Subject: robot to carry our racks

We run parts warehouses where the stock stands on four-legged racks. We want a mobile robot that drives under a rack, lifts it, carries it to a picking station and can turn it there. We would take 300 a year.

A full rack weighs up to 800 kg and measures 1.2 x 0.9 m. Its centre of gravity is up to 1.1 m above the floor and 70 mm off the middle. Between its corner legs there is 800 mm clear across and 1,100 mm along. Two cross members under it, 700 mm apart and 40 mm wide, have their undersides 360 mm above the floor, and a code label sits in the middle. The feet must come at least 15 mm off the floor within 6 s. A quarter turn of the rack may take 4 s, and the robot must also be able to turn beneath a rack that keeps its heading.

Empty, it should reach 1.8 m/s; loaded, 1.3 m/s forwards. It has to turn on the spot in a 1.1 m lane. The floor is level concrete, dusty in places, with waves of up to 5 mm in a metre.

People walk in the same aisles, so ISO 3691-4 applies and no hand may reach gears or drives. If a robot stops in an aisle, staff must be able to push it away.

It runs on 48 V and should last an 8-hour shift on a charge. On heavy days it carries full racks half of the time. Our docks have two sprung contacts, 60 mm apart and 158 mm above the floor. Our service lift tables take 200 kg.

The builder is a medium-sized machinery firm with welding, machining, sheet metal and assembly in house. It has regular suppliers for castings, forgings, mouldings, extrusions, gears, printed parts, electronics, heat treatment and coatings.

## Design

**What the rack asks for**

The rack's underside is at 360 mm. I set the lowered height at 324 mm and the stroke at 60 mm, so the deck rises to 384 mm and lifts the feet 24 mm. The body is 688 mm wide, which leaves 56 mm a side between the legs. Both ends are arcs about the middle. The swept circle is then 959 mm over the stop buttons' heads, and the legs' inner corners lie 680 mm from the middle, so the robot can turn under a held rack.

I reckon with a robot of 150 kg, so 950 kg or 9.3 kN in all.

**Grip without springs**

Two driven wheels in the middle, 610 mm apart, turn the robot on the spot. Casters carry the rest. The question is how to press the drivers onto a wavy floor. A stop at 0.7 m/s² takes 950 x 0.7 = 665 N, and on dust I count on a friction of 0.4, so the drivers need at least 1.66 kN. Springs set for that would lift the empty robot, which weighs only 1.5 kN, off its casters.

So each driver shares a rocker with a rear caster, and the two front casters share a beam. The body rests on three pivots and the drivers take about a third of the weight going forwards, 1.5 kN each, and a quarter in reverse, when the casters have swung round. A 5 mm wave swings a rocker by about 1.3 degrees; it has 2 up and 2.5 down. The arms are 20 mm S355 plate on 25 mm pins in ball bearings.

The rockers' pivots, 170 mm behind the axis, are the rear tipping line. With the rack 70 mm aft, the righting moment is 9.32 x 170 - 7.85 x 70 = 1,035 N m. A reverse stop at 1.4 m/s² with the rack's centre 1.1 m up would take 800 x 1.4 x 1.03 = 1,150 N m about the pivots, and tip it. At 0.7 m/s² it takes about 580 N m. So 0.7 is the safety ramp, and starts and ordinary stops take 0.5.

That ramp needs 665 x 0.1 / 2 = 33 N m a wheel. A 750 W servo of 2.39 N m through a 15:1 right-angle reducer gives 34 N m continuously and 2.1 m/s. The tread's middle lies 3 mm from the reducer's output face, so its flange bearings carry the wheel with hardly any overhang.

**Lifting round an open middle**

The code label needs a camera in the centre, which rules out a central column. A scissor lift leaves the middle free, but with its arms at 15 degrees it needs 8.2 / tan 15° = 31 kN of pull. I use four Tr30 x 6 screws on a 352 mm circle, geared to one 136-tooth sun gear with an open hub. One motor turns all four, so they cannot get out of step as four motors could.

Rack, deck and lift plate weigh 8.2 kN. At a thread efficiency of 0.3 the screws need 8,240 x 0.006 / (2π x 0.3) = 26 N m together. Through 20:1, with losses, that is 1.5 N m at a third 750 W servo, against its 2.39. The screws turn at 150 rpm, so the lift moves at 15 mm/s. The 4 degree lead holds the load by itself. Two 25 mm C45 posts, whose hardening has yet to be specified, in bronze bushes take the side loads, so the screws carry only thrust.

The deck turns on a bought four-point slewing ring bolted to the lift plate. The rack's inertia is about 800 x (1.2² + 0.9²) / 12 = 150 kg m². At 1 rad/s² plus seal friction that asks about 170 N m. A 400 W servo, a 50:1 reducer and a 21 to 114 tooth gear pair are cautiously rated at 190 N m on the deck, at 45 degrees a second. The reducer's 60 N m caps the peak at about 320.

**Deck, frame and skin**

The deck must take the rack on two cross members near its ends. I cast it in A356 with a 6 mm skin and sixteen ribs that widen from 10 to 28 mm at the hub, where the bending is greatest. A steel deck of the same shape would add over 30 kg and use up most of what the lift tables allow. At 300 a year a sand pattern pays and a die does not. The casting asks for 2 degrees of draft and rounded ribs, and for risers at the hub to feed their thick roots.

The frame is a laser-cut 8 mm S355 floor plate with welded webs. A 15 mm rib runs under all four rocker seats and carries their moment across. After welding it is stress-relieved. Then the pads for lift and pivots are faced 1 mm deep in one set-up, because the gears and screws need them level and in place.

Large covers are vacuum-formed in 3 mm ABS and PC-ABS, which suits 300 sets. Arch trims, hub caps and light strips are small and come in pairs, so they are moulded.

**Power, eyes and leads**

The battery sits between the rear casters, whose openings leave 318 mm; the pack is 300 wide. In LiFePO4 cells that would hold it to 48 V and 27 Ah, or 1.3 kWh, too little for a heavy day. So it has denser NMC cells, with 50 Ah or 2.4 kWh in the same 8.1 litres. It is full at 54.6 V, where the docks' chargers have to stop. Two copper contacts in the rear scoop stand 60 mm apart and 158 mm up, for the docks.

Two safety lidars on opposite corners scan through the gap between body and deck. They and the stop buttons and contact edges go to a safety relay, which watches the stop ramp. From 1.5 m/s the robot stops in 0.15 x 1.5 + 1.5² / 1.4 = 1.83 m; the field reaches 2.1 m.

Nothing electrical turns with the deck, so there is no slip ring. Only three leads ride on the lift, in a rolling loop with radii of 60, 52 and 44 mm. Other cables run along webs, shelves and two trays above the rockers.

**Putting it together**

The frame comes first, then sun gear, screw seats, posts and the servo drivers on the floor plate. The spindles go in with their nuts set to one height. The lift plate is built aside and lowered on. Bushes and nuts float 0.3 mm a side and are tightened only after a stroke up and down, so nothing binds. Rockers, beam, shelves, harness and covers follow, and the deck goes on last. For service, the rear cover, band and nose come off with the deck on. With its strap and the charging bridge off too, the battery leaves rearward, and casters unscrew from below.

**Check against the brief**

- Under the rack: met, 324 mm high and 688 wide.
- Feet off the floor: met on a flat spot, 24 mm less an estimated 2 mm of deck sag, after about 4 s. A 5 mm wave leaves 17 mm, and how much of that an off-centre rack's lean takes must still be worked out.
- Quarter turn: met by calculation, 1.57 / 0.785 + 0.785 / 1 = 2.8 s.
- Speed: met, 2.1 m/s empty and 1.5 loaded. Loaded reverse is held to 0.3 m/s.
- Lane: met, 959 mm. With a rack on, the deck must turn back and hold the rack along the lane.
- Supply and docks: met for 48 V and for the contacts, 60 mm apart and 158 mm up. Whether the docks' chargers stop at the pack's 54.6 V has yet to be checked.
- Floor waves: met in rocker and beam travel. A 5 mm wave takes about 1.3 of the rockers' 2 degrees and, across the front casters' 270 mm, 1.1 of the beam's 3.
- Mass: I estimate 150 to 170 kg, under 200; to be weighed.
- Hands: met for gears and drives, which lie under the covers and, round the lift, behind a skirt, a lid and a window that ride with it. Only 7 mm remains between a lidar and the lowered deck, so lowering needs a clear surround. The safety relay lets the lift move only while the lidars see nobody beside robot or rack.
- Shift: met by estimate, to be tested over a heavy shift. On heavy days I estimate that 27 Ah would last five hours, so a full shift takes 27 x 8 / 5 = 43 Ah. The pack's 50 Ah last 8 x 50 / 43 = 9.3 hours when new, and the full shift until it has aged to 86% of that.
- Pushing: possible only with a live battery, which the brake release needs; the effort with a full rack is to be tested. With a flat battery it is missed. The lift has no hand drive either. A rear socket for a portable 48 V pack must feed brake release and lift, kept apart from the flat battery. The changeover that parts the two, and room for socket and leads, have yet to be worked out.
- ISO 3691-4: to be tested, and missed on one point. The lidars look out at 230 mm or higher, so a person lying down may be met only by the contact edge. Each nose needs another safety lidar, scanning below the 200 mm of the standard's lying test body; room for it has to be found.
- 800 kg: to be proved. Off centre in a safety stop I estimate 160 MPa for deck ribs of 6 to 16 mm, against a yield of 165, which needs a T6 heat treatment that the model doesn't name yet, and I allow only 165 / 1.5 = 110. Ribs of 10 to 28 mm have 1.5 times the section modulus, each with its share of the skin. That leaves 160 / 1.5 = 107 MPa, for about 1.5 kg more. That is too close for an estimate, so the peak stress and the fatigue from repeated lifts have to be calculated, and a casting load-tested, before release. With the rack 70 mm to one side, a rear caster sees about 3.2 kN in a reverse stop, for under half a second. That is too much for casters of 300 kg, or 2.9 kN, so these are rated for 400 kg, or 3.9 kN. In a forward stop the lighter driver then asks for a friction of about 0.45 and may slip on dust, where I count on 0.4. The relay then cuts the torque and drops the brakes, so the other driver can't make up for it. The safety ramp must come down, and the lidars' fields grow to suit, before release.

The model below has neither the rear socket nor the two low lidars yet, and its safety ramp is still 0.7 m/s². All three changes hold up its release.

design.py (build123d, millimetres) builds the pieces and their assembly, and ends with product, the parts list, where each made piece names the folder of its shop programs. Its other words: bodies: what moves as one, the first standing still; joins: how the copies of a body hold; joints: a tree, each at 0 in the pose drawn; stops: copies that meet at the end of a range; couples: gears, screws, belts and cables; rolls: how it runs on the floor; cables: drawn only; order: each copy with the way it comes from, and how far; show: about six seconds of the product at work; along: threaded on before the wire is fixed; carries: the load of its use; yearly: how many are made in a year; spec: the ratings, loads, sizes and flows of such a product; drives: what moves each axis; tools: tool points with their payload. Part 1 of 4:

FILE: design.py
"""Under-ride warehouse robot: two driven wheels, a screw lift and a turning deck for racks of 800 kg. The nose points to -y."""

import functools
import math

from build123d import *


# ---------------------------------------------------------------- skin
STRAIGHT = 254  # half the length of the straight sides; the ends are arcs about the deck's axis
BODY_R, BODY_HALF, LEAN = 469, 336, 0.08  # at the foot of the white band, and how its wall leans in
BAND_Z, BAND_NOSE_Z, SEAM_Z, TOP_Z = 76, 115, 217, 228
SKIN, GLUE, LIGHT_TAPE, SEAM_GAP = 3, 0.1, 0.25, 0.6
BAND_STEP, BAND_STEP_R = ((-329, BAND_NOSE_Z), (-298, SEAM_Z)), 40  # y, z of the S in the band's upper edge
BAND_ARCH_R, BAND_END = 120, 45
NOSE_Z, CREASE_Z, VISOR_R, NOSE_END = 82, 183, 437, 264  # the rear has the same nose
SCOOP_HALF, SCOOP = 190, ((126, 0), (133, 2), (146, 12), (168, 12), (177, 3), (181, 1), (185, 0))  # z and depth in its middle
PORT_X, PORT_Z, PORT_D = (-30, 0, 30), 158, 18
LIGHT_Z, LIGHT_END, LIGHT_DRAFT = 207, 338, 0.3  # its edges lean 3 to 4 degrees along the pull, also at its ends
GATE_LAND = (8, 2)  # wide and deep: a level spot on the strip's upper edge, where its gate is cut off
TAPE_Z, TAPE_W, TAPE_T, TAPE_ROOM, TAPE_LEAD_D = 212, 4, 1.2, 0.3, 4  # the LED tape lies on the nose, in a groove of the lenses
TAPE_LINE = ((-328, TAPE_Z), (-334, 204), (-341, 200), (-362, 198.5))  # y, z of its run under a corner light
CORNER_LIGHT = ((-372, 193), (-341, 195), (-329, 203), (-317, 216), (-331, 216), (-339, 205), (-364, 203))  # y, z
STOP_ANGLE, STOP_Z, SURROUND = 34.5, 158, (80, 32)
PANEL_THREAD, PANEL_HOLE = 22, 22.3  # IEC 60947-5-1 panel hole
PANEL_X = {"Power button": -205, "Release button": -234, "Service port": -262, "Reset button": 289}  # on the rear nose, level with its stop button
COVER_ANGLE, COVER_SCREW_Z = 30, 91
COVER_EDGE_R, COVER_DRAFT = 8, 0.12
COVER_SEAM = 226  # behind it the cover slides off rearward, with the deck on
LABEL, LABEL_R, LABEL_T = (165, 34), 418, 0.5
ARCH_IN, ARCH_OUT, ARCH_LIP_X, ARCH_FACE_X, ARCH_DRAFT = 107.5, 128, 310, 340, 0.5
ARCH_GAP, ARCH_ROOT_R, ARCH_FOOT_RISE = 0.2, 1.5, 2  # to the band; between lip and flange; of the lip's feet, 4 degrees for the mould's shut-off
BUMPER_END, BUMPER_TOP, BUMPER_OUT = 130, 74, 9

# ---------------------------------------------------------------- chassis
CLEARANCE, FLOOR_T = 30, 8
FLOOR, FLOOR_EDGE = CLEARANCE + FLOOR_T, 0.4  # its outline and large openings are broken on both faces, all holes on the underside
FACED, PAD_MARGIN, PAD_R = 1, 1, 10  # the pads of lift and pivots are faced so deep into the welded, stress-relieved frame
BED = FLOOR - FACED
DOWEL, DOWEL_PRESS, DOWEL_SLIP = (6, 14), 5.98, 6.02  # ISO 2338, and its reamed holes
RAIL_IN, RAIL_T, RAIL_H = 1, 2, 37  # the rail's face lies this far inside the band's foot
WEB_T, WEB_X, WEB_FRONT, WEB_REAR, WEB_TOP, WEB_BEND = 4, 186, -257, 204, 120, 8
SIDE_TABS, CROSS_TABS, TAB_L, TAB_H = (-180, 140), (-50, 50), 30, 6
PIVOT_RIB_T, PIVOT_RIB_HALF, PIVOT_RIB_END, PIVOT_RIB_TOP = 15, 276, 57, 86  # it runs through the side webs and under all four rocker seats
FRONT_RIB_Y, FRONT_RIB, RIB_WELD = -165, (10, 20), 6  # the leg of both ribs' fillets; all that stands on the floor plate keeps 8 from the front rib
TIE_POST_X, TIE_POST_W, TIE_POST_TOP, TIE_Z = -155, 26, 160, 146  # holds the fixed end of the lift's cable loop
EAR_X, EAR_W, EAR_L, EAR_HOLE = 173, 34, 38, 27
SHELF_Z, SHELF_T, SHELF_R, SHELF_HALF = 135, 5, 446, 308
SHELF = SHELF_Z + SHELF_T
FRONT_SHELF_EDGE, SHELF_WING_X, SHELF_WING_EDGE = -258, 194, -230
SHELF_POST_AT, BRIDGE_R, BRIDGE_HALF, BRIDGE_SCREW = (280, 220), 440, 180, (165, 398)
BRACKET_T, BRACKET_W, BRACKET_IN, BRACKET_HOLE_R, BRACKET_TOE = 4, 24, 422, 434, 444
STAY_T, STAY_X, STAY_Y, STAY_TOP = 4, 313, 140, 214
PILLAR_AT, CROWN_X, COVER_HOLE = ((185, -345), (200, 219), (166, 268), (166, 345)), 298, 6.6  # the holes leave the top cover room to grow when warm
WELL_X, WELL_HALF, CASTER_HOLE_D, WINDOW = 274, 90, 152, (200, 110)
GUARD_R, GUARD_T, GUARD_X, GUARD_FOOT, GUARD_HOLE_Y = 111, 3, (279, 323), 133, 126
TRAY_Z, TRAY_T, TRAY_EDGE, TRAY_HALF, TRAY_LIP = 188, 1.5, 268, 125, 22
TRAY_SCREW, TRAY_POST_W, TRAY_NOTCH = (82, 174), 24, (200, 140)
RAIL_HOLE, GROMMET_HOLE = (-232, 56), 8  # y, z of the safety edge's cable
GUARD_HOLE_X, TRIM_SCREW = (289, 313), (317, 56)  # the trim's screw: x, z

# ---------------------------------------------------------------- wheels and suspension
WHEEL_R, HUB_R, WHEEL_X, WHEEL_W = 100, 86, 281, 48
WEB_AT, WHEEL_WEB, WHEEL_PILOT, WHEEL_PCD = 27, 10, 40, 60
TREAD_T, TREAD_SIDE = 7.5, 5  # the tread wraps a bead of the rim: its thickness there, and at its sides
CAP_R, CAP_DOME_R, CAP_T, CAP_PCD = 85, 60, 2.5, 146
ROCKER_X, PIVOT_Y, PIVOT_Z, CASTER_Y = 235, 170, 96, 300
WHEEL_UP, WHEEL_DOWN = 2, 2.5  # the rockers' swing between yoke and buffer, in degrees
BEAM_Y, BEAM_HALF, SWING = -340, 135, 3
ARM_T, PIN_D, PIN_SEAT_D, PRESS = 20, 25.015, 30, 0.04  # m5 journals
SEAT_T, SEAT_GAP, SEAT_R, SEAT_FOOT, SEAT_HOLE = 20, 8, 38, (112, 12), 46
SEAT_DOWEL, SEAT_SLOT, DOWEL_DEPTH, SEAT_LAND = 27, 9, 9, 4  # with the reducers' dowels, these hold each wheel in line within 0.15 degrees
REDUCER_PLATE, REDUCER_BOLTS, ARM_TAB = (80, 84, 8), (60, 56), (30, 6)
CASTER_H, CASTER_R, CASTER_TRAIL, CASTER_PLATE, CASTER_BOLTS, CASTER_MOUNT_T = 100, 37.5, 28, (96, 96, 10), 76, 6
TONGUE, JAW_Z = (36, 24), 82  # the caster plate's tongue, wide and long, is welded into a slot of its arm
ARM_TOP, ARM_BOSS_Z, HEEL_Y, BEAM_HEEL, HEEL_W, HEEL_R = 124, 66, 46, 52, 16, 3
ROCKER_STOP_Y, ROCKER_STOP_T, ROCKER_STOP_BAR, ROCKER_STOP_HOLE = 98, 15, 16, 32
BUFFER = (30, 30, 4)  # under each rocker's heel
B6305, B6004, B51104, B61822 = (25, 62, 17), (20, 42, 12), (20, 35, 10), (110, 140, 16)  # bore, outside, width
PIVOT_BORE, SCREW_BORE, SUN_BORE = B6305[1] - 0.02, B6004[1] - 0.02, B61822[1] - 0.03  # N7 seats of the outer rings

# ---------------------------------------------------------------- driving and stopping, in m and s
# The wheels carry a third of the weight and the rockers' pivots are the rear tipping line, so grip and balance set the ramps, not the motors' peak torque.
STOP_RAMP = 0.7  # of the safety stop, set in the wheel drivers and the same at every load; starts, turns and ordinary stops take 0.5
RESPONSE, FIELD_MARGIN = 0.15, 0.25  # of lidar, relay and driver together; for the lidar's error and a foot ahead of the leg
CREEP, LOADED_SPEED, TOP_SPEED = 0.3, 1.5, 2.1
FIELDS = {v: v * RESPONSE + v**2 / (2 * STOP_RAMP) + FIELD_MARGIN for v in (CREEP, 0.8, LOADED_SPEED, TOP_SPEED)}  # protective fields ahead of the bumper: 0.4, 0.8, 2.1 and 3.7

# ---------------------------------------------------------------- servos and reducers
SERVO_750 = dict(size=80, length=152, pilot=70, pcd=90, bolt=6, shaft=19, out=35, speed=15)  # its encoder has a second socket this far to the side, for a speed monitor
SERVO_400 = dict(size=60, length=122, pilot=50, pcd=70, bolt=5, shaft=14, out=30, angled=17)  # its plugs lie along it, the encoder's this far to the side
SERVO_FLANGE, BRAKE_L, ENCODER_L, SOCKET_H, COLLAR_L = 8, 32, 24, 10, 14
WHEEL_REDUCER = dict(servo=SERVO_750, size=82, adapter=28, stage=(110, 26), ratio=15, flange=(80, 6))
LIFT_REDUCER = dict(servo=SERVO_750, size=80, adapter=28, stage=(80, 38), ratio=30, pilot=50, pcd=70, bolt=6, collar=(25, 12), shaft=20, seat=36, key=32)
SLEW_REDUCER = dict(servo=SERVO_400, size=60, adapter=24, stage=(60, 48), ratio=50, pilot=40, pcd=52, bolt=5, collar=(20, 5), shaft=16, seat=40, key=36)
KEYS, KEY_L, KEY_AT = {20: (6, 3.5, 2.8), 16: (5, 3, 2.3)}, 18, 9.5  # DIN 6885 by shaft: width, depth in the shaft, depth in the hub

# ---------------------------------------------------------------- lift
STROKE, OVERRUN = 60, 2  # the hard stops lie this far beyond each end of the working stroke
LEAD, THREAD_D, THREAD_PLAY = 6, 30, 0.1  # Tr30 x 6 to DIN 103
END_PLAY, CLAMP_GAP = 0.2, 0.2  # the screws' float in their bearings; how much shorter a seat is than what is clamped on it
LIFT_MODULE, SUN_TEETH, SCREW_TEETH, PINION_TEETH, BACKLASH = 2, 136, 40, 60, 0.15
GEAR_Z, GEAR_W, GEAR_BORE, SUN_Z, SUN_W, SUN_LIP = 64, 20, 20, 66.5, 15, 2
PINION_HUB_D, SLEW_PINION_W = 32, 25
SCREW_CIRCLE = LIFT_MODULE * (SUN_TEETH + SCREW_TEETH) / 2
SCREW_ANGLE = 90 - 49 * 180 / (SUN_TEETH + SCREW_TEETH)  # a whole number of teeth between the screws, so that all four stand alike
PINION_CIRCLE, PINION_ANGLE = LIFT_MODULE * (SUN_TEETH + PINION_TEETH) / 2, -102
THREAD_Z, SCREW_TOP = 150, 256  # the screws stay under the closed lid
SCREW_SEAT_D, SCREW_SEAT_FLANGE, SCREW_SEAT_PCD, FLANGE_T = 50, 74, 62, 8
HUB_BORE, HUB_PILOT, HUB_FLANGE, HUB_PCD, TOWER_PCD = 90, 100, 150, 134, 100
RETAINER_D, RETAINER_T = 118, 3
PLATE_Z, PLATE_T, PLATE_HOLE = 200, 10, 130
PLATE_TOP = PLATE_Z + PLATE_T
PLATE_OUTLINE, PLATE_CORNER = ((163, -147), (194, -25), (194, 25), (163, 140), (80, 203)), 20  # the +x half
SKIRT_Z, SKIRT_H, SKIRT_T, SKIRT_GAP = 165, 94, 1.5, 0.1  # it stays in the top cover's window over the whole stroke
LID_Z, LID_T, LID_HOLE, LID_POSTS = 260, 3, 276, ((172, -55), (72, 185))
NUT_D, NUT_L, NUT_FLANGE, NUT_PILOT, NUT_PCD = 42, 38, (64, 12), (40, 5), 53
FLOAT = 0.3  # a side: nuts and bushes centre themselves on screws and posts before they are tightened
NUT_SINK = 4  # both mouths are sunk past the thread's root, so that it runs out without a feather edge
NUT_FLATS = 50  # across the flange: the deck's motor passes them as the lift plate goes in
NIPPLE_Z, NIPPLE_D, NIPPLE_L, NIPPLE_HOLE = 178, 6, 5.5, 8  # with the lift up, a grease gun reaches each nut through the skirt
POST_X, POST_D, POST_PLAY, POST_BODY_D, STOP_CAP = 165, 25, 0.1, 32, (32, 8)
POST_SEAT_D, POST_PRESS, POST_PILOT, POST_TOP = 28, 0.03, 20, 248  # posts and caps stay under the closed lid too
POST_FOOT, POST_BOSS, POST_FLANGE_T, POST_BOLTS = (36, 96, 35), 48, 13, (20, 74)
BUSH_D, BUSH_L, BUSH_WELL = 40, 40, STOP_CAP[0] + 2  # the cap sinks into the bush's well as the lift rises
BUSH_Z = POST_TOP - STROKE - OVERRUN - BUSH_L
POST_SHOULDER = BUSH_Z - OVERRUN
MOUNT_T, MOUNT_TOP, MOUNT_HALF, MOUNT_FOOT, MOUNT_W, MOUNT_HOLES, MOUNT_RELIEF = 6, 96, 74, 106, 88, (96, (-30, 0)), 31
LIMIT_Y, LIMIT_Z, SENSOR, SENSOR_HOLES = 65, 50, (30, 18, 10), 18  # each switch sees the flag 8 before its end of the stroke; the driver slows and counts the rest
FLAG_T, FLAG_X, FLAG_STEM_X, FLAG_Y, FLAG_HOLES = 2, 171.5, 152, (52, 72), ((138, 57), (138, 67))  # the stem stands three ranges back from the switches
LOOP_X, LOOP_Y, LOOP_Z, LOOP_R = -40, 182, 47, 60  # the deck motor's cable: its moving leg, its plane, its lowest point and its radius
LOOP_TOP, LOOP_PITCH = 180, 8
TIE_PLATE_X, TIE_PLATE_Z, TIE_PLATE_HOLES = (-66, -34), 128, ((-41, 168), (-59, 168))

# ---------------------------------------------------------------- deck
DECK_R, DECK_HALF, DECK_Z, DECK_TOP, MAT_T, MAT_IN = 425, 305, 290, 321, 3, 5
OPENING, DECK_PCD, DECK_SCREWS, DECK_BORE = 166, 238, 8, (14, 17)
RECESS, RECESS_Y = (80, 45), -296
DECK_SKIN, RIB, RIBS, RING_RIB, DRAFT = 6, 6, 16, 255, 2
RIB_ROOT, RIB_TIP = 28, 10  # the radial ribs widen from the ring rib to the hub, where a rack on the deck's ends bends them most
POCKET_R, RIB_R = 4.5, 1.5  # small corners keep the ribs' junctions light; the ribs' edges are cast round
DECK_EDGE, DECK_RIM_R = 1, 2  # the upper edges are chamfered, which takes the parting's flash off; the rim's lower edge is cast round
BOSS_D, HOOP_R, DECK_HUB = 24, 130, (101, 140)
RING, RING_SPLIT, RING_PCD = (180, 255, 24), 217, 196  # slewing ring: bore, outside, height of each ring
RING_TOP, RING_SEAT, RING_PILOT = PLATE_TOP + 2 + RING[2], PLATE_TOP - 1, RING_SPLIT - 2  # the inner ring stands in a milled recess
PANE, PANE_PCD = (184, 3), 152  # the window over the rack camera
SLEW_MODULE, SLEW_TEETH, SLEW_PINION_TEETH, SLEW_SHIFT, SLEW_LIP = 2.5, 114, 21, 0.3, (222, 4)
SLEW_CIRCLE = SLEW_MODULE * (SLEW_TEETH + SLEW_PINION_TEETH) / 2
DECK_FOOT, DECK_PILOT = RING_TOP + SLEW_LIP[1], 3
SLEW_Z = DECK_FOOT - GEAR_W
HOME_CABLE = (-56, 150)
HOME_Y, HOME_Z, HOME_FLAG = 175, 273, (20, 40, 20)  # the flag: wide, long, between its holes

# ---------------------------------------------------------------- electrics: length, width, height, and place
EAR, EAR_T = 12, 3  # the lugs of the bought boxes
BATTERY, BATTERY_Y, STRAP_T, STRAP_W, STRAP_HOLE = (300, 175, 155), 300, 2, 40, 169
HANDLE, HANDLE_Y = (130, 40, 6), 52  # the battery's two folding handles
PAD, PAD_X, PAD_SQUEEZED = (40, 40), 125, 4  # the strap squeezes the pads from 6
DRIVER, DRIVER_AT = (60, 33, 130), (302, 178)
CONVERTER, CONVERTER_AT = (64, 56, 40), (256, -284)
SPEAKER, SPEAKER_AT = (56, 56, 28), (128, -210)
BRAKE_RESISTOR, BRAKE_RESISTOR_Y = (100, 36, 20), (-401, -440)  # the floor plate is their heat sink
COMPUTER, COMPUTER_AT = (150, 100, 50), (-72, -346)
RELAY, RELAY_AT = (90, 72, 24), (-245, -296)
CONTACTOR, CONTACTOR_AT = (46, 46, 44), (204, 262)
PRECHARGE, PRECHARGE_AT = (40, 22, 24), (212, 318)
FUSES, FUSES_AT = (80, 40, 30), (258, 268)
BOARD, BOARD_AT, BOARD_HOLES, BOARD_UP = (120, 90, 1.6), (92, -322), (110, 80), 8
BOARD_PLUGS = {"supply": (-38, 36), "drives": (-18, 36), "safety": (2, 36), "inertial unit": (22, 36), "rear tape": (40, 36),
               "computer": (-38, -36), "floor light": (-18, -36), "rack light": (2, -36), "front tape": (22, -36)}
ANTENNA_AT = (165, -390)
DEPTH_CAMERA, DEPTH_CAMERA_Y, DEPTH_CAMERA_HOLES = (90, 26, 34), -421, 45
BLOCK, BLOCK_Y, BLOCK_HOLES, CONTACT, CONTACT_HOLE = (116, 30, 30), 417, 98, (14, 52.4), 9
CAMERA, CAMERA_HOLES, LENS, RING_LIGHT, RING_LIGHT_UP = (40, 40, 30), 30, (16, 22), (64, 20, 1.6), 10
CAMERA_PLATE, TOWER, IMU, IMU_Y, IMU_HOLES, LIGHT_CABLE = (114, 3), (40, 80), (34, 20, 12), 38, 26, (0, 44)
LIDAR_AT, LIDAR_Z, LIDAR_BASE, LIDAR_WINDOW, LIDAR_HOLES = (266, -260), 178, (62, 52), (56, 53), 40
LIDAR_BRACKET_T, LIDAR_BRACKET_X, LIDAR_FOOT_HOLES = 3, (-68, -36, 28), (-57, 32)

PITCH = {3: 0.5, 4: 0.7, 5: 0.8, 6: 1, 8: 1.25, 10: 1.5}
CLEAR = {3: 3.4, 4: 4.5, 5: 5.5, 6: 6.6, 8: 9, 10: 11}
BASE = (Align.CENTER, Align.CENTER, Align.MIN)
HANG = (Align.CENTER, Align.CENTER, Align.MAX)
CUT, KEEP = Mode.SUBTRACT, Mode.INTERSECT
BOTH = (1, -1)
FLIP = Rot(180, 0, 0)


# ================================================================ shared shapes
def polar(r, angle):
    return r * math.cos(math.radians(angle)), r * math.sin(math.radians(angle))


def ring(pcd, count, start=0):
    return [polar(pcd / 2, start + 360 * k / count) for k in range(count)]


def corners(x, y):
    return [(x, y), (-x, y), (-x, -y), (x, -y)]


def pair(at, spacing, angle=0):
    dx, dy = polar(spacing / 2, angle)
    return [(at[0] + s * dx, at[1] + s * dy) for s in BOTH]


def lugs(size, at=(0, 0), angle=0):
    """The two screw holes of a bought box."""
    return pair(at, size[0] + EAR, angle)


def corner_radius(r, half):
    return (r * r - half * half - STRAIGHT**2) / (2 * (r - half))


def end_edges(r, half, z=0, dent=None):
    """The front end of the plan, from the +x side to the -x side: corner, bow, corner. dent flattens the bow's middle."""
    c = corner_radius(r, half)
    k, turn = r / (r - c), math.atan2(STRAIGHT, half - c) / 2
    side, mid, tangent = (half, -STRAIGHT), (half - c + c * math.cos(turn), -STRAIGHT - c * math.sin(turn)), ((half - c) * k, -STRAIGHT * k)
    on_bow = lambda x: (x, -math.sqrt(r * r - x * x))
    right = [side, mid, tangent] + ([] if dent is None else [on_bow((tangent[0] + SCOOP_HALF) / 2), on_bow(SCOOP_HALF)])
    points = [(x, y, z) for x, y in right] + [(0, (dent or 0) - r, z)] + [(-x, y, z) for x, y in reversed(right)]
    return [Edge.make_three_point_arc(*points[k : k + 3]) for k in range(0, len(points) - 1, 2)]


def plan(r, half, z=0):
    """The outline of body and deck: bows of radius r, straight sides at x = +-half."""
    front = end_edges(r, half, z) + [Edge.make_line((-half, -STRAIGHT, z), (-half, STRAIGHT, z))]
    return Wire(front + [edge.rotate(Axis.Z, 180) for edge in front])


def flank(z, inset=0):
    """Bow radius and half width of the leaning wall at height z."""
    return BODY_R - LEAN * (z - BAND_Z) - inset, BODY_HALF - LEAN * (z - BAND_Z) - inset


def wall_body(inset, z0, z1):
    return Solid.make_loft([plan(*flank(z, inset), z) for z in (z0, z1)], ruled=True)


def visor(z, inset=0):
    """Bow radius and half width of the nose above its crease."""
    crease, half = flank(CREASE_Z, SKIN + GLUE)[0], flank(z, SKIN + GLUE + inset)[1]
    slope = (crease - VISOR_R) / (SEAM_Z - CREASE_Z)
    return crease - slope * (z - CREASE_Z) - inset * math.hypot(1, slope), half


def end_body(rows):
    """A solid of the front end through rows of (bow radius, half width, z, dent)."""
    return Solid.make_loft([Wire(end_edges(*row) + [Edge.make_line((-row[1], -STRAIGHT, row[2]), (row[1], -STRAIGHT, row[2]))]) for row in rows], ruled=True)


def visor_body(inset, z0, z1):
    return end_body([(*visor(z, inset), z) for z in (z0, z1)])


def beside(points, gap):
    """The corners of a line that runs so far to the left of the line through points."""
    ways = [(Vector(b) - Vector(a)).normalized() for a, b in zip(points, points[1:])]
    return [Vector(p) + Vector(-(a + b).Y, (a + b).X) * (gap / (1 + a.dot(b))) for p, a, b in zip(points, [ways[0], *ways], [*ways, ways[-1]])]


def nose_body(inset, z0, z1):
    """The nose with its scoop, inset from the outer face."""
    wall = lambda z, inset: min(flank(z, SKIN + GLUE + inset), visor(z, inset))
    middle = beside([(wall(z, 0)[0] - depth, z) for z, depth in sorted({(z0, 0), *SCOOP, (SEAM_Z, 0), (z1, 0)})], inset)
    return end_body([(*wall(p.Y, inset), p.Y, max(0, wall(p.Y, inset)[0] - p.X)) for p in middle])


def ahead(y):
    """All that lies in front of y."""
    return Solid.make_box(1000, 800, 500, Plane((-500, y - 800, 0)))


def behind(y):
    return ahead(y + 800)


def on_wall(angle, z, inset=0):
    """A place on the front bow, angle degrees toward +x, its z axis pointing out of the wall."""
    return Rot(0, 0, angle) * Pos(0, -flank(z, inset)[0], z) * Rot(90 - math.degrees(math.atan(LEAN)), 0, 0)


def on_nose(x, z):
    """A place on the nose, its z axis level and pointing out."""
    r, half = min(flank(z, SKIN + GLUE), visor(z))
    c = corner_radius(r, half)
    cx, cy, radius = (0, 0, r) if abs(x) < (half - c) * r / (r - c) else (math.copysign(half - c, x), -STRAIGHT, c)
    return Pos(cx, cy, z) * Rot(0, 0, math.degrees(math.asin((x - cx) / radius))) * Pos(0, -radius, 0) * Rot(90, 0, 0)


def chamfered(points):
    """An outline from (r, z) points; a third number breaks that corner by so much."""
    out = []
    for before, here, after in zip([points[-1], *points], points, [*points[1:], points[0]]):
        for other in (before, after) if len(here) > 2 else ():
            k = here[2] / math.dist(here[:2], other[:2])
            out.append((here[0] + k * (other[0] - here[0]), here[1] + k * (other[1] - here[1])))
        out += [here] * (len(here) == 2)
    return out


def turned(points):
    with BuildPart() as part:
        with BuildSketch(Plane.XZ):
            Polygon(*chamfered(points), align=None)
        revolve(axis=Axis.Z)
    return part.part


def rounded(points, radius):
    """A face through points with its corners rounded; a third number is that corner's own radius."""
    face = Face(Wire.make_polygon([p[:2] for p in points]))
    for p in points:
        if r := p[2] if len(p) > 2 else radius:
            face = face.fillet_2d(r, [face.vertices().sort_by_distance((*p[:2], 0))[0]])
    return face if face.normal_at().Z > 0 else -face


def folded(points, t, radius):
    """The section of a bent strip, t thick about the line through points, with that inner radius."""
    ways = [(Vector(b) - Vector(a)).normalized() for a, b in zip(points, points[1:])]
    turns = [0, *[a.cross(b).Z for a, b in zip(ways, ways[1:])], 0]
    rows = [[(p.X, p.Y, turn and radius + t * (turn * side < 0)) for p, turn in zip(beside(points, side * t / 2), turns)] for side in BOTH]
    return rounded(rows[0] + rows[1][::-1], 0)


def holes(points, d):
    return [Face(Wire.make_circle(d / 2, Plane((*p, 0)))) for p in points]


def tapped(d, depth):
    """A blind thread down from z = 0, drilled three pitches deeper."""
    core, bottom = (d - PITCH[d]) / 2, depth + 3 * PITCH[d]
    return turned([(0, 0), (d / 2, 0), (d / 2, -depth), (core, -depth), (core, -bottom), (0, -bottom - 0.6 * core)])


def countersink(d):
    """The seat of an ISO 10642 head, down from z = 0."""
    return Solid.make_cone(1.12 * d, d / 2, 0.62 * d, Plane((0, 0, 0), z_dir=(0, 0, -1)))


def gear_face(module, teeth, shift=0):
    """Involute teeth of 20 degrees, the first on +x."""
    pitch, angle = module * teeth / 2, math.radians(20)
    base, tip, root = pitch * math.cos(angle), pitch + module * (1 + shift), pitch - module * (1.25 - shift)
    involute = lambda r: math.tan(a := math.acos(min(base / r, 1))) - a
    half = lambda r: math.degrees((module * (math.pi / 2 + 2 * shift * math.tan(angle)) - BACKLASH) / (2 * pitch) + involute(pitch) - involute(r))
    foot, step, edges = max(base, root), 360 / teeth, []
    radii = (foot, (foot + tip) / 2, tip)
    for k in range(teeth):
        at = lambda r, side, n=k: polar(r, n * step + side * half(r))
        edges += [Edge.make_three_point_arc(*[at(r, side) for r in radii]) for side in BOTH]
        edges += [Edge.make_line(at(root, side), at(foot, side)) for side in BOTH if foot > root]
        edges.append(Edge.make_three_point_arc(at(tip, -1), polar(tip, k * step), at(tip, 1)))
        edges.append(Edge.make_three_point_arc(at(root, 1), polar(root, (k + 0.5) * step), at(root, -1, k + 1)))
    face = Face(Wire(edges))
    return face if face.normal_at().Z > 0 else -face


def meshing(angle, phase, teeth, other):
    """The turn of a gear with `other` teeth that stands at `angle` from one with `teeth` turned by `phase`."""
    return (angle + 180 + 180 / other + (angle - phase) * teeth / other) % (360 / other)


def root_width(root):
    """How wide the thread's groove is at its root."""
    return LEAD / 2 + THREAD_PLAY - 2 * abs(root - THREAD_D / 2 + LEAD / 4) * math.tan(math.radians(15))


def thread_turn(mouth, root):
    """One turn of a 30 degree groove from radius mouth to radius root, its middle at z = 0 on +x."""
    middle = THREAD_D / 2 - LEAD / 4
    half = lambda r: root_width(root) / 2 + abs(r - root) * math.tan(math.radians(15))
    section = Face(Wire.make_polygon([(mouth, 0, -half(mouth)), (root, 0, -half(root)), (root, 0, half(root)), (mouth, 0, half(mouth))]))
    return Solid.sweep(section, Edge.make_helix(LEAD, LEAD, middle), is_frenet=True)


def key_seat(shaft, z, length=KEY_L):
    """The pocket of a parallel key on +x of a shaft, its middle at z."""
    width, depth, _ = KEYS[shaft]
    with BuildPart() as pocket:
        with BuildSketch(Plane.YZ.offset(shaft / 2 - depth)):
            with Locations((0, z)):
                SlotOverall(length, width, rotation=90)
        extrude(amount=width)
    return pocket.part


# ================================================================ where things stand
SCREW_ANGLES = (SCREW_ANGLE, 180 - SCREW_ANGLE, 180 + SCREW_ANGLE, -SCREW_ANGLE)
STATIONS = [polar(SCREW_CIRCLE, a) for a in SCREW_ANGLES]
POSTS = pair((0, 0), 2 * POST_X)
POST_SCREWS = [(x + dx, dy) for x, _ in POSTS for dx, dy in corners(POST_BOLTS[0] / 2, POST_BOLTS[1] / 2)]
PINION_AT = polar(PINION_CIRCLE, PINION_ANGLE)
MOUNT_FEET = [(PINION_AT[0] + s * MOUNT_HOLES[0], PINION_AT[1] + y) for s in BOTH for y in MOUNT_HOLES[1]]
CASTERS = [(s * ROCKER_X, CASTER_Y) for s in BOTH] + [(s * BEAM_HALF, BEAM_Y) for s in BOTH]
ROCKER_STOP_SCREWS = [p for s in BOTH for p in pair((s * ROCKER_X, ROCKER_STOP_Y), 2 * ROCKER_STOP_HOLE)]
PIVOTS = [Location(Plane((s * ROCKER_X, PIVOT_Y, PIVOT_Z), (0, 1, 0), (1, 0, 0))) for s in BOTH] + [Location(Plane((0, BEAM_Y, PIVOT_Z), (1, 0, 0), (0, -1, 0)))]
SEATS = [pivot * Rot(0, turn, 0) * Pos(0, 0, ARM_T / 2 + SEAT_GAP) for pivot in PIVOTS for turn in (0, 180)]
SEAT_SCREWS = [tuple((seat * Pos(s * SEAT_HOLE, 0, SEAT_T / 2)).position)[:2] for seat in SEATS for s in BOTH]
SEAT_DOWELS = [tuple((pivot * Pos(-SEAT_DOWEL, 0, s * (ARM_T / 2 + SEAT_GAP + SEAT_T / 2))).position)[:2] for pivot in PIVOTS for s in BOTH]  # one seat of a pair takes its dowel in the hole, the other in the slot
REDUCER_DOWELS = pair((0, 0), REDUCER_BOLTS[0])
SEAT_RING = ring(SCREW_SEAT_PCD, 4, 45)
GUARD_SCREWS = [p for x in GUARD_HOLE_X for p in corners(x, GUARD_HOLE_Y)]
DRIVERS, CONVERTERS = corners(*DRIVER_AT), pair((0, CONVERTER_AT[1]), 2 * CONVERTER_AT[0])
FLOOR_BOX_SCREWS = [p for at in DRIVERS for p in lugs(DRIVER, at, 90)] + [p for at in CONVERTERS for p in lugs(CONVERTER, at, 90)] + lugs(SPEAKER, SPEAKER_AT)
BRAKE_RESISTORS = [(0, y) for y in BRAKE_RESISTOR_Y]
RESISTOR_SCREWS = [p for at in BRAKE_RESISTORS for p in lugs(BRAKE_RESISTOR, at)]
BRACKET_ANGLES = [end + s * COVER_ANGLE - 90 for end in (0, 180) for s in BOTH]
FRONT_SHELF_SCREWS = pair((0, WEB_FRONT - EAR_HOLE), 2 * EAR_X) + [polar(BRACKET_HOLE_R, a) for a in BRACKET_ANGLES[:2]]
REAR_SHELF_SCREWS = pair((0, WEB_REAR + EAR_HOLE), 2 * EAR_X) + [polar(BRACKET_HOLE_R, a) for a in BRACKET_ANGLES[2:]]
SHELF_POSTS, BRIDGE_SCREWS = pair((0, SHELF_POST_AT[1]), 2 * SHELF_POST_AT[0]), pair((0, BRIDGE_SCREW[1]), 2 * BRIDGE_SCREW[0])
LIDAR_FEET = pair((LIDAR_AT[0] + LIDAR_FOOT_HOLES[0], LIDAR_AT[1]), LIDAR_FOOT_HOLES[1], 90)
FRONT_BOX_SCREWS = lugs(COMPUTER, COMPUTER_AT) + lugs(RELAY, RELAY_AT, 90) + LIDAR_FEET
REAR_BOX_SCREWS = lugs(CONTACTOR, CONTACTOR_AT, 90) + lugs(FUSES, FUSES_AT, 90) + lugs(PRECHARGE, PRECHARGE_AT) + [(-x, -y) for x, y in LIDAR_FEET]
BOARD_SCREWS = [(BOARD_AT[0] + x, BOARD_AT[1] + y) for x, y in corners(BOARD_HOLES[0] / 2, BOARD_HOLES[1] / 2)]
ANTENNAS = pair((0, ANTENNA_AT[1]), 2 * ANTENNA_AT[0])
PILLARS, CROWNS = [(s * x, y) for x, y in PILLAR_AT for s in BOTH], pair((0, 0), 2 * CROWN_X)
DECK_HOLES, TOWER_HOLES = ring(DECK_PCD, DECK_SCREWS, 180 / DECK_SCREWS), ring(TOWER_PCD, 4, 45)
NUT_RING, RING_HOLES, PANE_HOLES = ring(NUT_PCD, 4, 45), ring(RING_PCD, 8), ring(PANE_PCD, 4, 45)
LID_SCREWS, HOME_SCREWS = [(s * x, y) for x, y in LID_POSTS for s in BOTH], pair((0, HOME_Y), SENSOR_HOLES)
SLEW_BOLTS = [(x, y + SLEW_CIRCLE) for x, y in ring(SLEW_REDUCER["pcd"], 4, 45)]
SUN_TOP = SUN_Z + SUN_W - SUN_LIP  # the upper face of the sun gear's bearing
STOP_PLACE = on_wall(STOP_ANGLE, STOP_Z, SKIN + GLUE)
PANEL = {name: on_nose(x, STOP_Z) * Rot(-math.degrees(math.atan(LEAN)), 0, 0) for name, x in PANEL_X.items()}
TAPE_LEAD = on_nose(0, TAPE_Z)
COVER_SCREWS = [on_wall(s * COVER_ANGLE, COVER_SCREW_Z) for s in BOTH]


# ================================================================ covers
def band_side_view():
    """What is cut from the band above the nose, as y and z."""
    low, high = BAND_STEP
    return rounded([(-500, BAND_NOSE_Z), (*low, BAND_STEP_R), (*high, BAND_STEP_R), (-200, SEAM_Z), (-200, 260), (-500, 260)], 0)


def make_band():
    with BuildPart() as band:
        add(wall_body(0, BAND_Z, SEAM_Z))
        add(wall_body(SKIN, BAND_Z - 5, SEAM_Z + 5), mode=CUT)
        add(ahead(-BAND_END), mode=KEEP)
        with BuildSketch(Plane.YZ):
            add(band_side_view())
            with Locations((0, WHEEL_R)):
                Circle(BAND_ARCH_R)
                Rectangle(2 * BAND_ARCH_R, WHEEL_R, align=(Align.CENTER, Align.MAX))
        extrude(amount=BODY_HALF + 5, both=True, mode=CUT)
        with Locations(*COVER_SCREWS):
            Cylinder(CLEAR[4] / 2, 4 * SKIN, mode=CUT)
    return band.part


def make_nose():
    with BuildPart() as nose:
        add(nose_body(0, NOSE_Z, SEAM_Z))
        add(nose_body(SKIN, NOSE_Z - 5, SEAM_Z + 5), mode=CUT)
        add(ahead(-NOSE_END), mode=KEEP)
        with Locations(*[Pos(x, -BODY_R + 20, PORT_Z) * Rot(90, 0, 0) for x in PORT_X]):
            Cylinder(PORT_D / 2, 30, mode=CUT)  # camera lenses in front, charge contacts behind
        with Locations(STOP_PLACE):
            Cylinder(PANEL_HOLE / 2, 6 * SKIN, mode=CUT)
        with Locations(*COVER_SCREWS):
            Cylinder(CLEAR[4] / 2, 6 * SKIN, mode=CUT)
        with Locations(TAPE_LEAD):
            Cylinder(TAPE_LEAD_D / 2, 5 * SKIN, mode=CUT)  # the LED tape's lead
    return nose.part


def make_rear_nose():
    with BuildPart() as nose:
        add(make_nose())
        with Locations(*PANEL.values()):
            Cylinder(PANEL_HOLE / 2, 6 * SKIN, mode=CUT)
    return nose.part


def cover_body(inset, z0):
    r, half = visor(SEAM_Z, -SKIN)
    rows = [(COVER_DRAFT * (z - SEAM_Z) + inset, z) for z in (z0, TOP_Z - inset)]
    body = Solid.make_loft([plan(r - less, half - less, z) for less, z in rows], ruled=True)
    return body.fillet(COVER_EDGE_R - inset, body.edges().group_by(Axis.Z)[-1])


def plate_outline():
    return rounded([*PLATE_OUTLINE, *[(-x, y) for x, y in reversed(PLATE_OUTLINE)]], PLATE_CORNER)


def cover_windows():
    """The openings for the lift and the front lidar."""
    with BuildSketch() as windows:
        add(plate_outline())
        offset(amount=8)
        with Locations(LIDAR_AT):
            RectangleRounded(LIDAR_BASE[0] + 3, LIDAR_BASE[0] + 3, 9.5)
    return windows.sketch


def lidar_notch():
    """The rear lidar's opening, which runs out at the seam."""
    with BuildSketch() as notch:
        with Locations((-LIDAR_AT[0], -LIDAR_AT[1] - 10)):
            RectangleRounded(LIDAR_BASE[0] + 3, LIDAR_BASE[0] + 23, 9.5)
    return notch.sketch


def cover(room, windows, screws):
    with BuildPart() as shell:
        add(cover_body(0, SEAM_Z + SEAM_GAP))
        add(cover_body(SKIN, SEAM_Z - 5), mode=CUT)
        add(room, mode=KEEP)
        with BuildSketch(Plane.XY.offset(TOP_Z)):
            add(windows)
            add(holes(screws, COVER_HOLE))
        extrude(amount=-SKIN - 1, mode=CUT)
    return shell.part


def make_top_cover():
    return cover(ahead(COVER_SEAM - SEAM_GAP / 2), cover_windows(), PILLARS[:4] + CROWNS)


def make_rear_cover():
    return cover(behind(COVER_SEAM + SEAM_GAP / 2), lidar_notch(), PILLARS[4:])


def make_label():
    with BuildPart() as label:
        with BuildSketch():
            Circle(LABEL_R)
            Circle(LABEL_R - LABEL[1], mode=CUT)
            Rectangle(LABEL[0], 2 * LABEL_R, align=(Align.CENTER, Align.MAX), mode=KEEP)
        extrude(amount=LABEL_T)
    return label.part


def tape_body(room=0):
    """All within the LED tape's outer face, as wide as the tape; with room, the groove of the lenses."""
    width = TAPE_W + 2 * room
    with BuildPart() as body:
        with BuildSketch(Plane.YZ):
            for a, b in zip([(-BODY_R, TAPE_Z), *TAPE_LINE], TAPE_LINE):
                SlotCenterPoint(((a[0] + b[0]) / 2, (a[1] + b[1]) / 2), b, width)
        extrude(amount=BODY_HALF, both=True)
        add(visor_body(-GLUE - TAPE_T - room, CREASE_Z, SEAM_Z + 5), mode=KEEP)
    return body.part


def strip_back():
    """All that lies behind the light strip, with its groove."""
    half, floor = TAPE_W / 2 + TAPE_ROOM, -GLUE - TAPE_T - TAPE_ROOM
    rows = ((-half - LIGHT_DRAFT, 0.5), (-half, floor), (half, floor), (half + LIGHT_DRAFT, 0.5))
    return visor_body(-GLUE, LIGHT_Z - 5, SEAM_Z + 5) + end_body([(*visor(TAPE_Z + z, inset), TAPE_Z + z) for z, inset in rows])


def strip_front():
    """All within the light strip's outer face; its upper and lower edges lean, to leave the mould."""
    rows = ((LIGHT_Z, 0.5), (LIGHT_Z + LIGHT_DRAFT, -SKIN - GLUE), (SEAM_Z - LIGHT_DRAFT, -SKIN - GLUE), (SEAM_Z, 0.5))
    land = visor_body(-GLUE - GATE_LAND[1], SEAM_Z - 1, SEAM_Z) & Solid.make_box(GATE_LAND[0], 10, 3, Plane((-GATE_LAND[0] / 2, -VISOR_R - 5, SEAM_Z - 2)))
    return end_body([(*visor(z, inset), z) for z, inset in rows]) + land


def make_light_strip():
    with BuildPart() as strip:
        add(strip_front())
        add(strip_back(), mode=CUT)
        add(ahead(-LIGHT_END), mode=KEEP)
    return strip.part


def corner_light(side):
    with BuildPart() as light:
        with BuildSketch(Plane.YZ):
            add(rounded(CORNER_LIGHT, 1.5))
        extrude(amount=side * BODY_HALF)
        add(visor_body(-SKIN, CREASE_Z, SEAM_Z), mode=KEEP)
        add(visor_body(-LIGHT_TAPE, CREASE_Z, SEAM_Z), mode=CUT)
        add(tape_body(TAPE_ROOM), mode=CUT)
    return light.part


def make_left_corner_light():
    return corner_light(1)


def make_right_corner_light():
    return corner_light(-1)


def make_led_tape():
    with BuildPart() as tape:
        add(tape_body())
        add(visor_body(-GLUE, CREASE_Z, SEAM_Z + 5), mode=CUT)
    return tape.part


def make_stop_surround():
    length, width = SURROUND
    with BuildPart() as surround:
        with BuildSketch(Plane(STOP_PLACE)):
            with Locations(((width - length) / 2, 0)):
                SlotOverall(length, width)
            Circle(PANEL_HOLE / 2, mode=CUT)
        extrude(amount=15, both=True)
        add(wall_body(SKIN - 2, STOP_Z - width, STOP_Z + width), mode=KEEP)
        add(wall_body(SKIN, STOP_Z - width, STOP_Z + width), mode=CUT)
    return surround.part


def arch_body(inner, outer):
    """A wheel arch, its radius drafted from the lip's end to the face."""
    wires = [Wire([*Wire.make_polygon([(x, r, WHEEL_R), (x, r, CLEARANCE), (x, -r, CLEARANCE), (x, -r, WHEEL_R)], close=False).edges(),
                   Edge.make_three_point_arc((x, -r, WHEEL_R), (x, 0, WHEEL_R + r), (x, r, WHEEL_R))]) for x, r in ((ARCH_LIP_X, inner), (ARCH_FACE_X, outer))]
    return Solid.make_loft(wires, ruled=True)


def under_arch():
    """All below the trim's feet: the flange stands on the floor plate, and the lip rises behind it."""
    with BuildPart() as room:
        with BuildSketch(Plane.XZ):
            Polygon((ARCH_LIP_X, 0), (ARCH_FACE_X, 0), (ARCH_FACE_X, FLOOR + ARCH_DRAFT / 5), (BODY_HALF + ARCH_GAP, FLOOR), (ARCH_LIP_X, FLOOR + ARCH_FOOT_RISE), align=None)
        extrude(amount=2 * ARCH_OUT, both=True)
    return room.part


def outside_of(gap, top):
    """All that lies further out than the band's side and the gap; it stops leaning at the height top."""
    side = [(flank(z, -gap)[1], z) for z in (BAND_Z, top)]
    with BuildPart() as room:
        with BuildSketch(Plane.XZ):
            Polygon((side[0][0], 0), (400, 0), (400, 300), (side[1][0], 300), side[1], side[0], align=None)
        extrude(amount=200, both=True)
    return room.part


def arch_corner(trim, radius, gap):
    """The edges that run round the arch at that radius, so far out from the band's side."""
    on_corner = lambda p: abs(math.hypot(p.Y, max(0, p.Z - WHEEL_R)) - radius) < ARCH_DRAFT and abs(p.X - flank(max(p.Z, BAND_Z), -gap)[1]) < 0.05
    return trim.edges().filter_by(lambda edge: all(on_corner(edge @ t) for t in (0, 0.5, 1)))


def arch_moulding():
    lip, face = GUARD_R - GLUE, ARCH_FACE_X - BODY_HALF
    with BuildPart() as trim:
        add(arch_body(ARCH_OUT + 2 * ARCH_DRAFT, ARCH_OUT))
        add(outside_of(ARCH_GAP, SEAM_Z), mode=KEEP)
        add(arch_body(lip - ARCH_DRAFT, lip))  # the lip that lies in the wheel guard
        add(outside_of(face, WHEEL_R + ARCH_OUT), mode=CUT)
        add(arch_body(ARCH_IN, ARCH_IN + ARCH_DRAFT), mode=CUT)
        fillet(arch_corner(trim, lip, ARCH_GAP), ARCH_ROOT_R)
        fillet(arch_corner(trim, ARCH_IN + ARCH_DRAFT, face), ARCH_ROOT_R + SKIN)  # keeps the wall even round the corner
        add(under_arch(), mode=CUT)
    return trim.part


def make_arch_trim():
    with BuildPart() as trim:
        add(arch_moulding())
        with Locations(Pos(TRIM_SCREW[0], 0, TRIM_SCREW[1]) * Rot(90, 0, 0)):
            Cylinder(CLEAR[3] / 2, 2 * GUARD_R, mode=CUT)
    return trim.part


def make_bumper():
    r, half = flank(BAND_Z, RAIL_IN - GLUE)
    side = [Edge.make_line((s * half, -BUMPER_END, 0), (s * half, -STRAIGHT, 0)) for s in BOTH]
    with BuildPart() as bumper:
        with BuildSketch(Plane.XZ.offset(BUMPER_END)) as section:
            add(rounded([(half, FLOOR, 0), (half + BUMPER_OUT, FLOOR, 6), (half + BUMPER_OUT, 58, 4), (half + 4, 62, 2), (half + 4, BUMPER_TOP, 2), (half, BUMPER_TOP, 0)], 0))
            with Locations((half + BUMPER_OUT / 2, 50)):
                SlotOverall(12, 3, rotation=90, mode=CUT)  # the switching chamber
        sweep(section.sketch, Wire([side[0], *end_edges(r, half), side[1]]))
    return bumper.part


# ================================================================ chassis
def tab_slots():
    """The slots that locate the webs for welding."""
    with BuildSketch() as slots:
        with Locations(*[Pos(s * (WEB_X + WEB_T / 2), y) * Rot(0, 0, 90) for s in BOTH for y in SIDE_TABS], *[(x, y) for x in CROSS_TABS for y in (WEB_FRONT - WEB_T / 2, WEB_REAR + WEB_T / 2)]):
            SlotCenterToCenter(TAB_L, WEB_T + 0.4)
    return slots.sketch


def round_pads():
    """Centre and diameter of the pads under the centre hub and the screw seats."""
    return [((0, 0), HUB_FLANGE + 2 * PAD_MARGIN), *[(p, SCREW_SEAT_FLANGE + 2 * PAD_MARGIN) for p in STATIONS]]


def oblong_pads():
    """The pads under the posts' feet, and those on both sides of each pivot, which stop at the pivot rib's weld."""
    near, far = PIVOT_RIB_T / 2 + RIB_WELD, SEAT_FOOT[0] / 2 + SEAT_LAND
    with BuildSketch() as pads:
        with Locations(*POSTS):
            RectangleRounded(POST_FOOT[0] + 2 * PAD_MARGIN, POST_FOOT[1] + 12, PAD_R)
        for pivot, turn in zip(PIVOTS, (90, 90, 0)):
            with Locations(*pair(tuple(pivot.position), near + far, turn)):
                RectangleRounded(far - near, ARM_T + 2 * (SEAT_GAP + SEAT_T + 3), PAD_R, rotation=turn)
    return pads.sketch


def floor_outline():
    """The floor plate with its wheel wells and the openings for casters, battery and speaker."""
    with BuildSketch() as outline:
        add(Face(plan(*flank(BAND_Z, RAIL_IN))))
        with Locations(*pair((0, 0), 2 * BODY_HALF)):
            RectangleRounded(2 * (BODY_HALF - WELL_X), 2 * WELL_HALF, 10, mode=CUT)
        fillet(sharp_corners(outline.face()), 3)
        with Locations((0, BATTERY_Y)):
            RectangleRounded(*WINDOW, 20, mode=CUT)
        add(holes(CASTERS, CASTER_HOLE_D) + holes([SPEAKER_AT], 40), mode=CUT)
    return outline.face()

def floor_blank():
    """The floor plate before its lower edges are broken."""
    with BuildPart() as plate:
        extrude(floor_outline(), amount=FLOOR_T)
        chamfer(plate.edges().group_by(Axis.Z)[-1], FLOOR_EDGE)
        with BuildSketch():
            add(tab_slots())
            add(holes([(0, 0)], HUB_PILOT) + holes(STATIONS, SCREW_SEAT_D) + holes(POSTS, POST_PILOT))
            add(holes(MOUNT_FEET, CLEAR[6]))  # the lift drive is set in this play before its screws are tightened
            add(holes(SEAT_SCREWS + ROCKER_STOP_SCREWS + POST_SCREWS, 8) + holes(ring(HUB_PCD, 4), 6) + holes(SHELF_POSTS, 5) + holes(GUARD_SCREWS + FLOOR_BOX_SCREWS + RESISTOR_SCREWS, 4))
            add(holes([(x + dx, y + dy) for x, y in STATIONS for dx, dy in SEAT_RING], 6) + holes(SEAT_DOWELS, DOWEL_PRESS))
        extrude(amount=FLOOR_T, mode=CUT)
        with BuildSketch(Plane.XY.offset(FLOOR_T)):
            add(oblong_pads())
            for centre, d in round_pads():
                add(holes([centre], d))
        extrude(amount=-FACED, mode=CUT)
    return plate.part


def make_floor_plate():
    with BuildPart() as plate:
        add(floor_blank())
        chamfer(plate.edges().group_by(Axis.Z)[0], FLOOR_EDGE)
    return plate.part


def make_side_web():
    """Flat: x is the robot's y, y its height."""
    with BuildPart() as web:
        with BuildSketch():
            with Locations((WEB_FRONT, FLOOR)):
                Rectangle(WEB_REAR - WEB_FRONT, WEB_TOP - FLOOR, align=Align.MIN)
            with Locations(*[(y, FLOOR) for y in SIDE_TABS]):
                Rectangle(TAB_L, 2 * TAB_H)
            with Locations(*[(s * TRAY_SCREW[0], WEB_TOP) for s in BOTH]):
                RectangleRounded(TRAY_POST_W, 2 * (TRAY_Z - 4 - WEB_TOP), 4)
            add(holes([(s * TRAY_SCREW[0], TRAY_SCREW[1]) for s in BOTH], 4), mode=CUT)
            with Locations((-195, 78), (-70, 78)):
                SlotOverall(70, 36, mode=CUT)
            with Locations((PIVOT_Y, FLOOR)):
                RectangleRounded(PIVOT_RIB_T + 0.4, 2 * (PIVOT_RIB_END - FLOOR + 0.2), 0.5, mode=CUT)
            add(holes([p for z in (LIMIT_Z, LIMIT_Z + STROKE) for p in pair((LIMIT_Y, z), SENSOR_HOLES)], 3), mode=CUT)
        extrude(amount=WEB_T)
    return web.part


def make_cross_web():
    """Its inner face lies in y = 0; two ears at the top carry a shelf."""
    with BuildPart() as web:
        with BuildSketch(Plane.XZ):
            with Locations((0, FLOOR)):
                Rectangle(2 * (WEB_X + WEB_T), WEB_TOP - FLOOR, align=(Align.CENTER, Align.MIN))
            with Locations(*[(x, FLOOR) for x in CROSS_TABS]):
                Rectangle(TAB_L, 2 * TAB_H)
        extrude(amount=-WEB_T)
        with BuildSketch(*[Plane.YZ.offset(s * EAR_X) for s in BOTH]):
            add(folded([(WEB_T / 2, WEB_TOP - 1), (WEB_T / 2, SHELF_Z - WEB_T / 2), (EAR_L, SHELF_Z - WEB_T / 2)], WEB_T, WEB_BEND))
        extrude(amount=EAR_W / 2, both=True)
        with Locations(*[(s * EAR_X, EAR_HOLE, SHELF_Z) for s in BOTH]):
            Cylinder(4 / 2, WEB_T, align=HANG, mode=CUT)
    return web.part


def make_pivot_rib():
    """Flat: x is the robot's x, y its height. It is welded all along, and takes the rockers' moment across the floor plate."""
    end = [(PIVOT_RIB_HALF, FLOOR, 0), (PIVOT_RIB_HALF, PIVOT_RIB_END, 5), (WEB_X, PIVOT_RIB_END, 0), (WEB_X, PIVOT_RIB_TOP, 0)]
    post = [(TIE_POST_X + s * TIE_POST_W / 2, z, 5) for s, z in ((1, PIVOT_RIB_TOP), (1, TIE_POST_TOP), (-1, TIE_POST_TOP), (-1, PIVOT_RIB_TOP))]
    with BuildPart() as rib:
        with BuildSketch():
            add(rounded(end + post + [(-x, z, r) for x, z, r in reversed(end)], 0))
            add(holes(pair((TIE_POST_X, TIE_Z), TIE_POST_W + 8), 14), mode=CUT)  # the waist for a cable tie
        extrude(amount=PIVOT_RIB_T)
    return rib.part


def make_front_rib():
    with BuildPart() as rib:
        Box(2 * WEB_X, *FRONT_RIB, align=BASE)
    return rib.part


def make_bumper_rail():
    with BuildPart() as rail:
        with BuildSketch(Plane.XY.offset(FLOOR)):
            add(Face(plan(*flank(BAND_Z, RAIL_IN))))
            add(Face(plan(*flank(BAND_Z, RAIL_IN + RAIL_T))), mode=CUT)
        extrude(amount=RAIL_H)
        add(ahead(-BUMPER_END), mode=KEEP)
        with Locations(Pos(-BODY_HALF, *RAIL_HOLE) * Rot(0, 90, 0)):
            Cylinder(GROMMET_HOLE / 2, 20, mode=CUT)
    return rail.part


def make_band_stay():
    """Flat: x is the robot's x, y its height. Its leaning edge backs the band, which the arch trim holds from outside."""
    rail, top = flank(BAND_Z, RAIL_IN + RAIL_T)[1], flank(STAY_TOP, SKIN + 0.5)[1]
    with BuildPart() as stay:
        with BuildSketch():
            add(rounded([(STAY_X, FLOOR, 0), (rail, FLOOR, 0), (rail, BAND_Z - 6, 0), (top, STAY_TOP), (STAY_X, STAY_TOP)], 3))
        extrude(amount=STAY_T)
    return stay.part


def tray_slots():
    """Where cable ties pass through the tray, as x and y."""
    return [(x, y) for x in (208, 229, 250) for y in (-100, 0, 100)]


def make_cable_tray():
    t, web = TRAY_T, WEB_X + WEB_T + TRAY_T / 2
    with BuildPart() as tray:
        with BuildSketch(Plane.XZ):
            add(folded([(web, TRAY_SCREW[1] - 8), (web, TRAY_Z + t / 2), (TRAY_EDGE - t / 2, TRAY_Z + t / 2), (TRAY_EDGE - t / 2, TRAY_Z + TRAY_LIP)], t, t))
        extrude(amount=TRAY_HALF, both=True)
        with BuildSketch(Plane.XY.offset(TRAY_Z)):
            with Locations(*tray_slots()):
                SlotOverall(10, 4, rotation=90)
        extrude(amount=t, mode=CUT)
        with BuildSketch(Plane.XY.offset(TRAY_Z + t)):  # room for the lift's skirt
            RectangleRounded(2 * TRAY_NOTCH[0], TRAY_NOTCH[1], 3)
        extrude(amount=-30, mode=CUT)
        with Locations(*[Pos(web, s * TRAY_SCREW[0], TRAY_SCREW[1]) * Rot(0, 90, 0) for s in BOTH]):
            Cylinder(CLEAR[4] / 2, t, mode=CUT)
    return tray.part


def make_cover_bracket():
    """Stands on +x; its back leans with the nose."""
    back = lambda z: (flank(z, 2 * SKIN + GLUE + 0.2 + BRACKET_T / 2)[0], z)
    foot, top = FLOOR + BRACKET_T / 2, SHELF_Z - BRACKET_T / 2
    with BuildPart() as bracket:
        with BuildSketch(Plane.XZ):
            add(folded([(BRACKET_TOE, foot), back(foot), back(top), (BRACKET_IN, top)], BRACKET_T, BRACKET_T))
        extrude(amount=BRACKET_W / 2, both=True)
        with Locations((BRACKET_HOLE_R, 0, SHELF_Z)):
            Cylinder(4 / 2, BRACKET_T, align=HANG, mode=CUT)
        with Locations(on_wall(90, COVER_SCREW_Z)):
            Cylinder(4 / 2, 5 * SKIN, align=HANG, mode=CUT)
    return bracket.part


def make_front_shelf():
    with BuildPart() as shelf:
        with BuildSketch():
            add(Face(plan(SHELF_R, SHELF_HALF)))
            with Locations((0, SHELF_WING_EDGE)):
                Rectangle(2 * BODY_R, 2 * BODY_R, align=(Align.CENTER, Align.MIN), mode=CUT)
            with Locations((0, FRONT_SHELF_EDGE)):
                RectangleRounded(2 * SHELF_WING_X, 100, 10, align=(Align.CENTER, Align.MIN), mode=CUT)
            add(holes(FRONT_SHELF_SCREWS, CLEAR[4]) + holes(pair((0, DEPTH_CAMERA_Y), DEPTH_CAMERA_HOLES), CLEAR[4]), mode=CUT)
            add(holes(FRONT_BOX_SCREWS, 4) + holes(BOARD_SCREWS, 3) + holes(PILLARS[:2] + ANTENNAS, 5), mode=CUT)
        extrude(amount=SHELF_T)
    return shelf.part


def rear_wing(side):
    """The shelf on one side of the battery, which slides out rearward between the two."""
    own = lambda points: [p for p in points if side * p[0] > 0]
    with BuildPart() as shelf:
        with BuildSketch():
            add(Face(plan(SHELF_R, SHELF_HALF)))
            with Locations((side * (BATTERY[0] / 2 + 1 + BODY_R / 2), BATTERY_Y - BATTERY[1] / 2)):
                Rectangle(BODY_R, BODY_R, align=(Align.CENTER, Align.MIN), mode=KEEP)
            add(holes(own(REAR_SHELF_SCREWS), CLEAR[4]) + holes(own(SHELF_POSTS), CLEAR[5]) + holes(own(REAR_BOX_SCREWS + BRIDGE_SCREWS), 4), mode=CUT)
            add(holes(own(PILLARS[2:] + pair((0, BATTERY_Y), 2 * STRAP_HOLE)), 5), mode=CUT)
        extrude(amount=SHELF_T)
    return shelf.part


def make_rear_shelf():
    return rear_wing(1)


def make_lidar_shelf():
    return rear_wing(-1)


def make_charge_bridge():
    """Lies on both rear shelves, carries the charge block and shuts the battery in."""
    with BuildPart() as bridge:
        with BuildSketch():
            Circle(BRIDGE_R)
            with Locations((0, BATTERY_Y + BATTERY[1] / 2 + 1)):
                RectangleRounded(2 * BRIDGE_HALF, BODY_R, 4, align=(Align.CENTER, Align.MIN), mode=KEEP)
            add(holes(BRIDGE_SCREWS, CLEAR[4]) + holes(pair((0, BLOCK_Y), BLOCK_HOLES), 4), mode=CUT)
        extrude(amount=SHELF_T)
    return bridge.part


def make_wheel_guard():
    """An arch on two feet; a bush welded on its crown carries the top cover."""
    leg, foot = GUARD_R + GUARD_T / 2, FLOOR + GUARD_T / 2
    with BuildPart() as guard:
        with BuildSketch(Plane.YZ.offset(GUARD_X[0])):
            add(folded([(GUARD_FOOT, foot), (leg, foot), (leg, WHEEL_R)], GUARD_T, GUARD_T))
            add(folded([(-GUARD_FOOT, foot), (-leg, foot), (-leg, WHEEL_R)], GUARD_T, GUARD_T))
            with BuildSketch(mode=Mode.PRIVATE) as hoop:
                with Locations((0, WHEEL_R)):
                    Circle(GUARD_R + GUARD_T)
                    Circle(GUARD_R, mode=CUT)
                    Rectangle(4 * leg, 2 * leg, align=(Align.CENTER, Align.MIN), mode=KEEP)
            add(hoop.sketch)
        extrude(amount=GUARD_X[1] - GUARD_X[0])
        with Locations(*[(x, s * GUARD_HOLE_Y, FLOOR) for x in GUARD_HOLE_X for s in BOTH]):
            Cylinder(CLEAR[4] / 2, GUARD_T, align=BASE, mode=CUT)
        with Locations(Pos(TRIM_SCREW[0], 0, TRIM_SCREW[1]) * Rot(90, 0, 0)):
            Cylinder(3 / 2, 2 * GUARD_FOOT, mode=CUT)
    return guard.part


def make_battery_strap():
    side, foot, top = BATTERY[0] / 2 + 2.5 + STRAP_T / 2, SHELF + STRAP_T / 2, FLOOR + BATTERY[2] + PAD_SQUEEZED + STRAP_T / 2
    half = [(STRAP_HOLE + 9, foot), (side, foot), (side, top)]
    with BuildPart() as strap:
        with BuildSketch(Plane.XZ):
            add(folded(half + [(-x, z) for x, z in reversed(half)], STRAP_T, STRAP_T))
        extrude(amount=STRAP_W / 2, both=True)
        with Locations(*[(s * STRAP_HOLE, 0, SHELF) for s in BOTH]):
            Cylinder(CLEAR[5] / 2, STRAP_T, align=BASE, mode=CUT)
    return strap.part
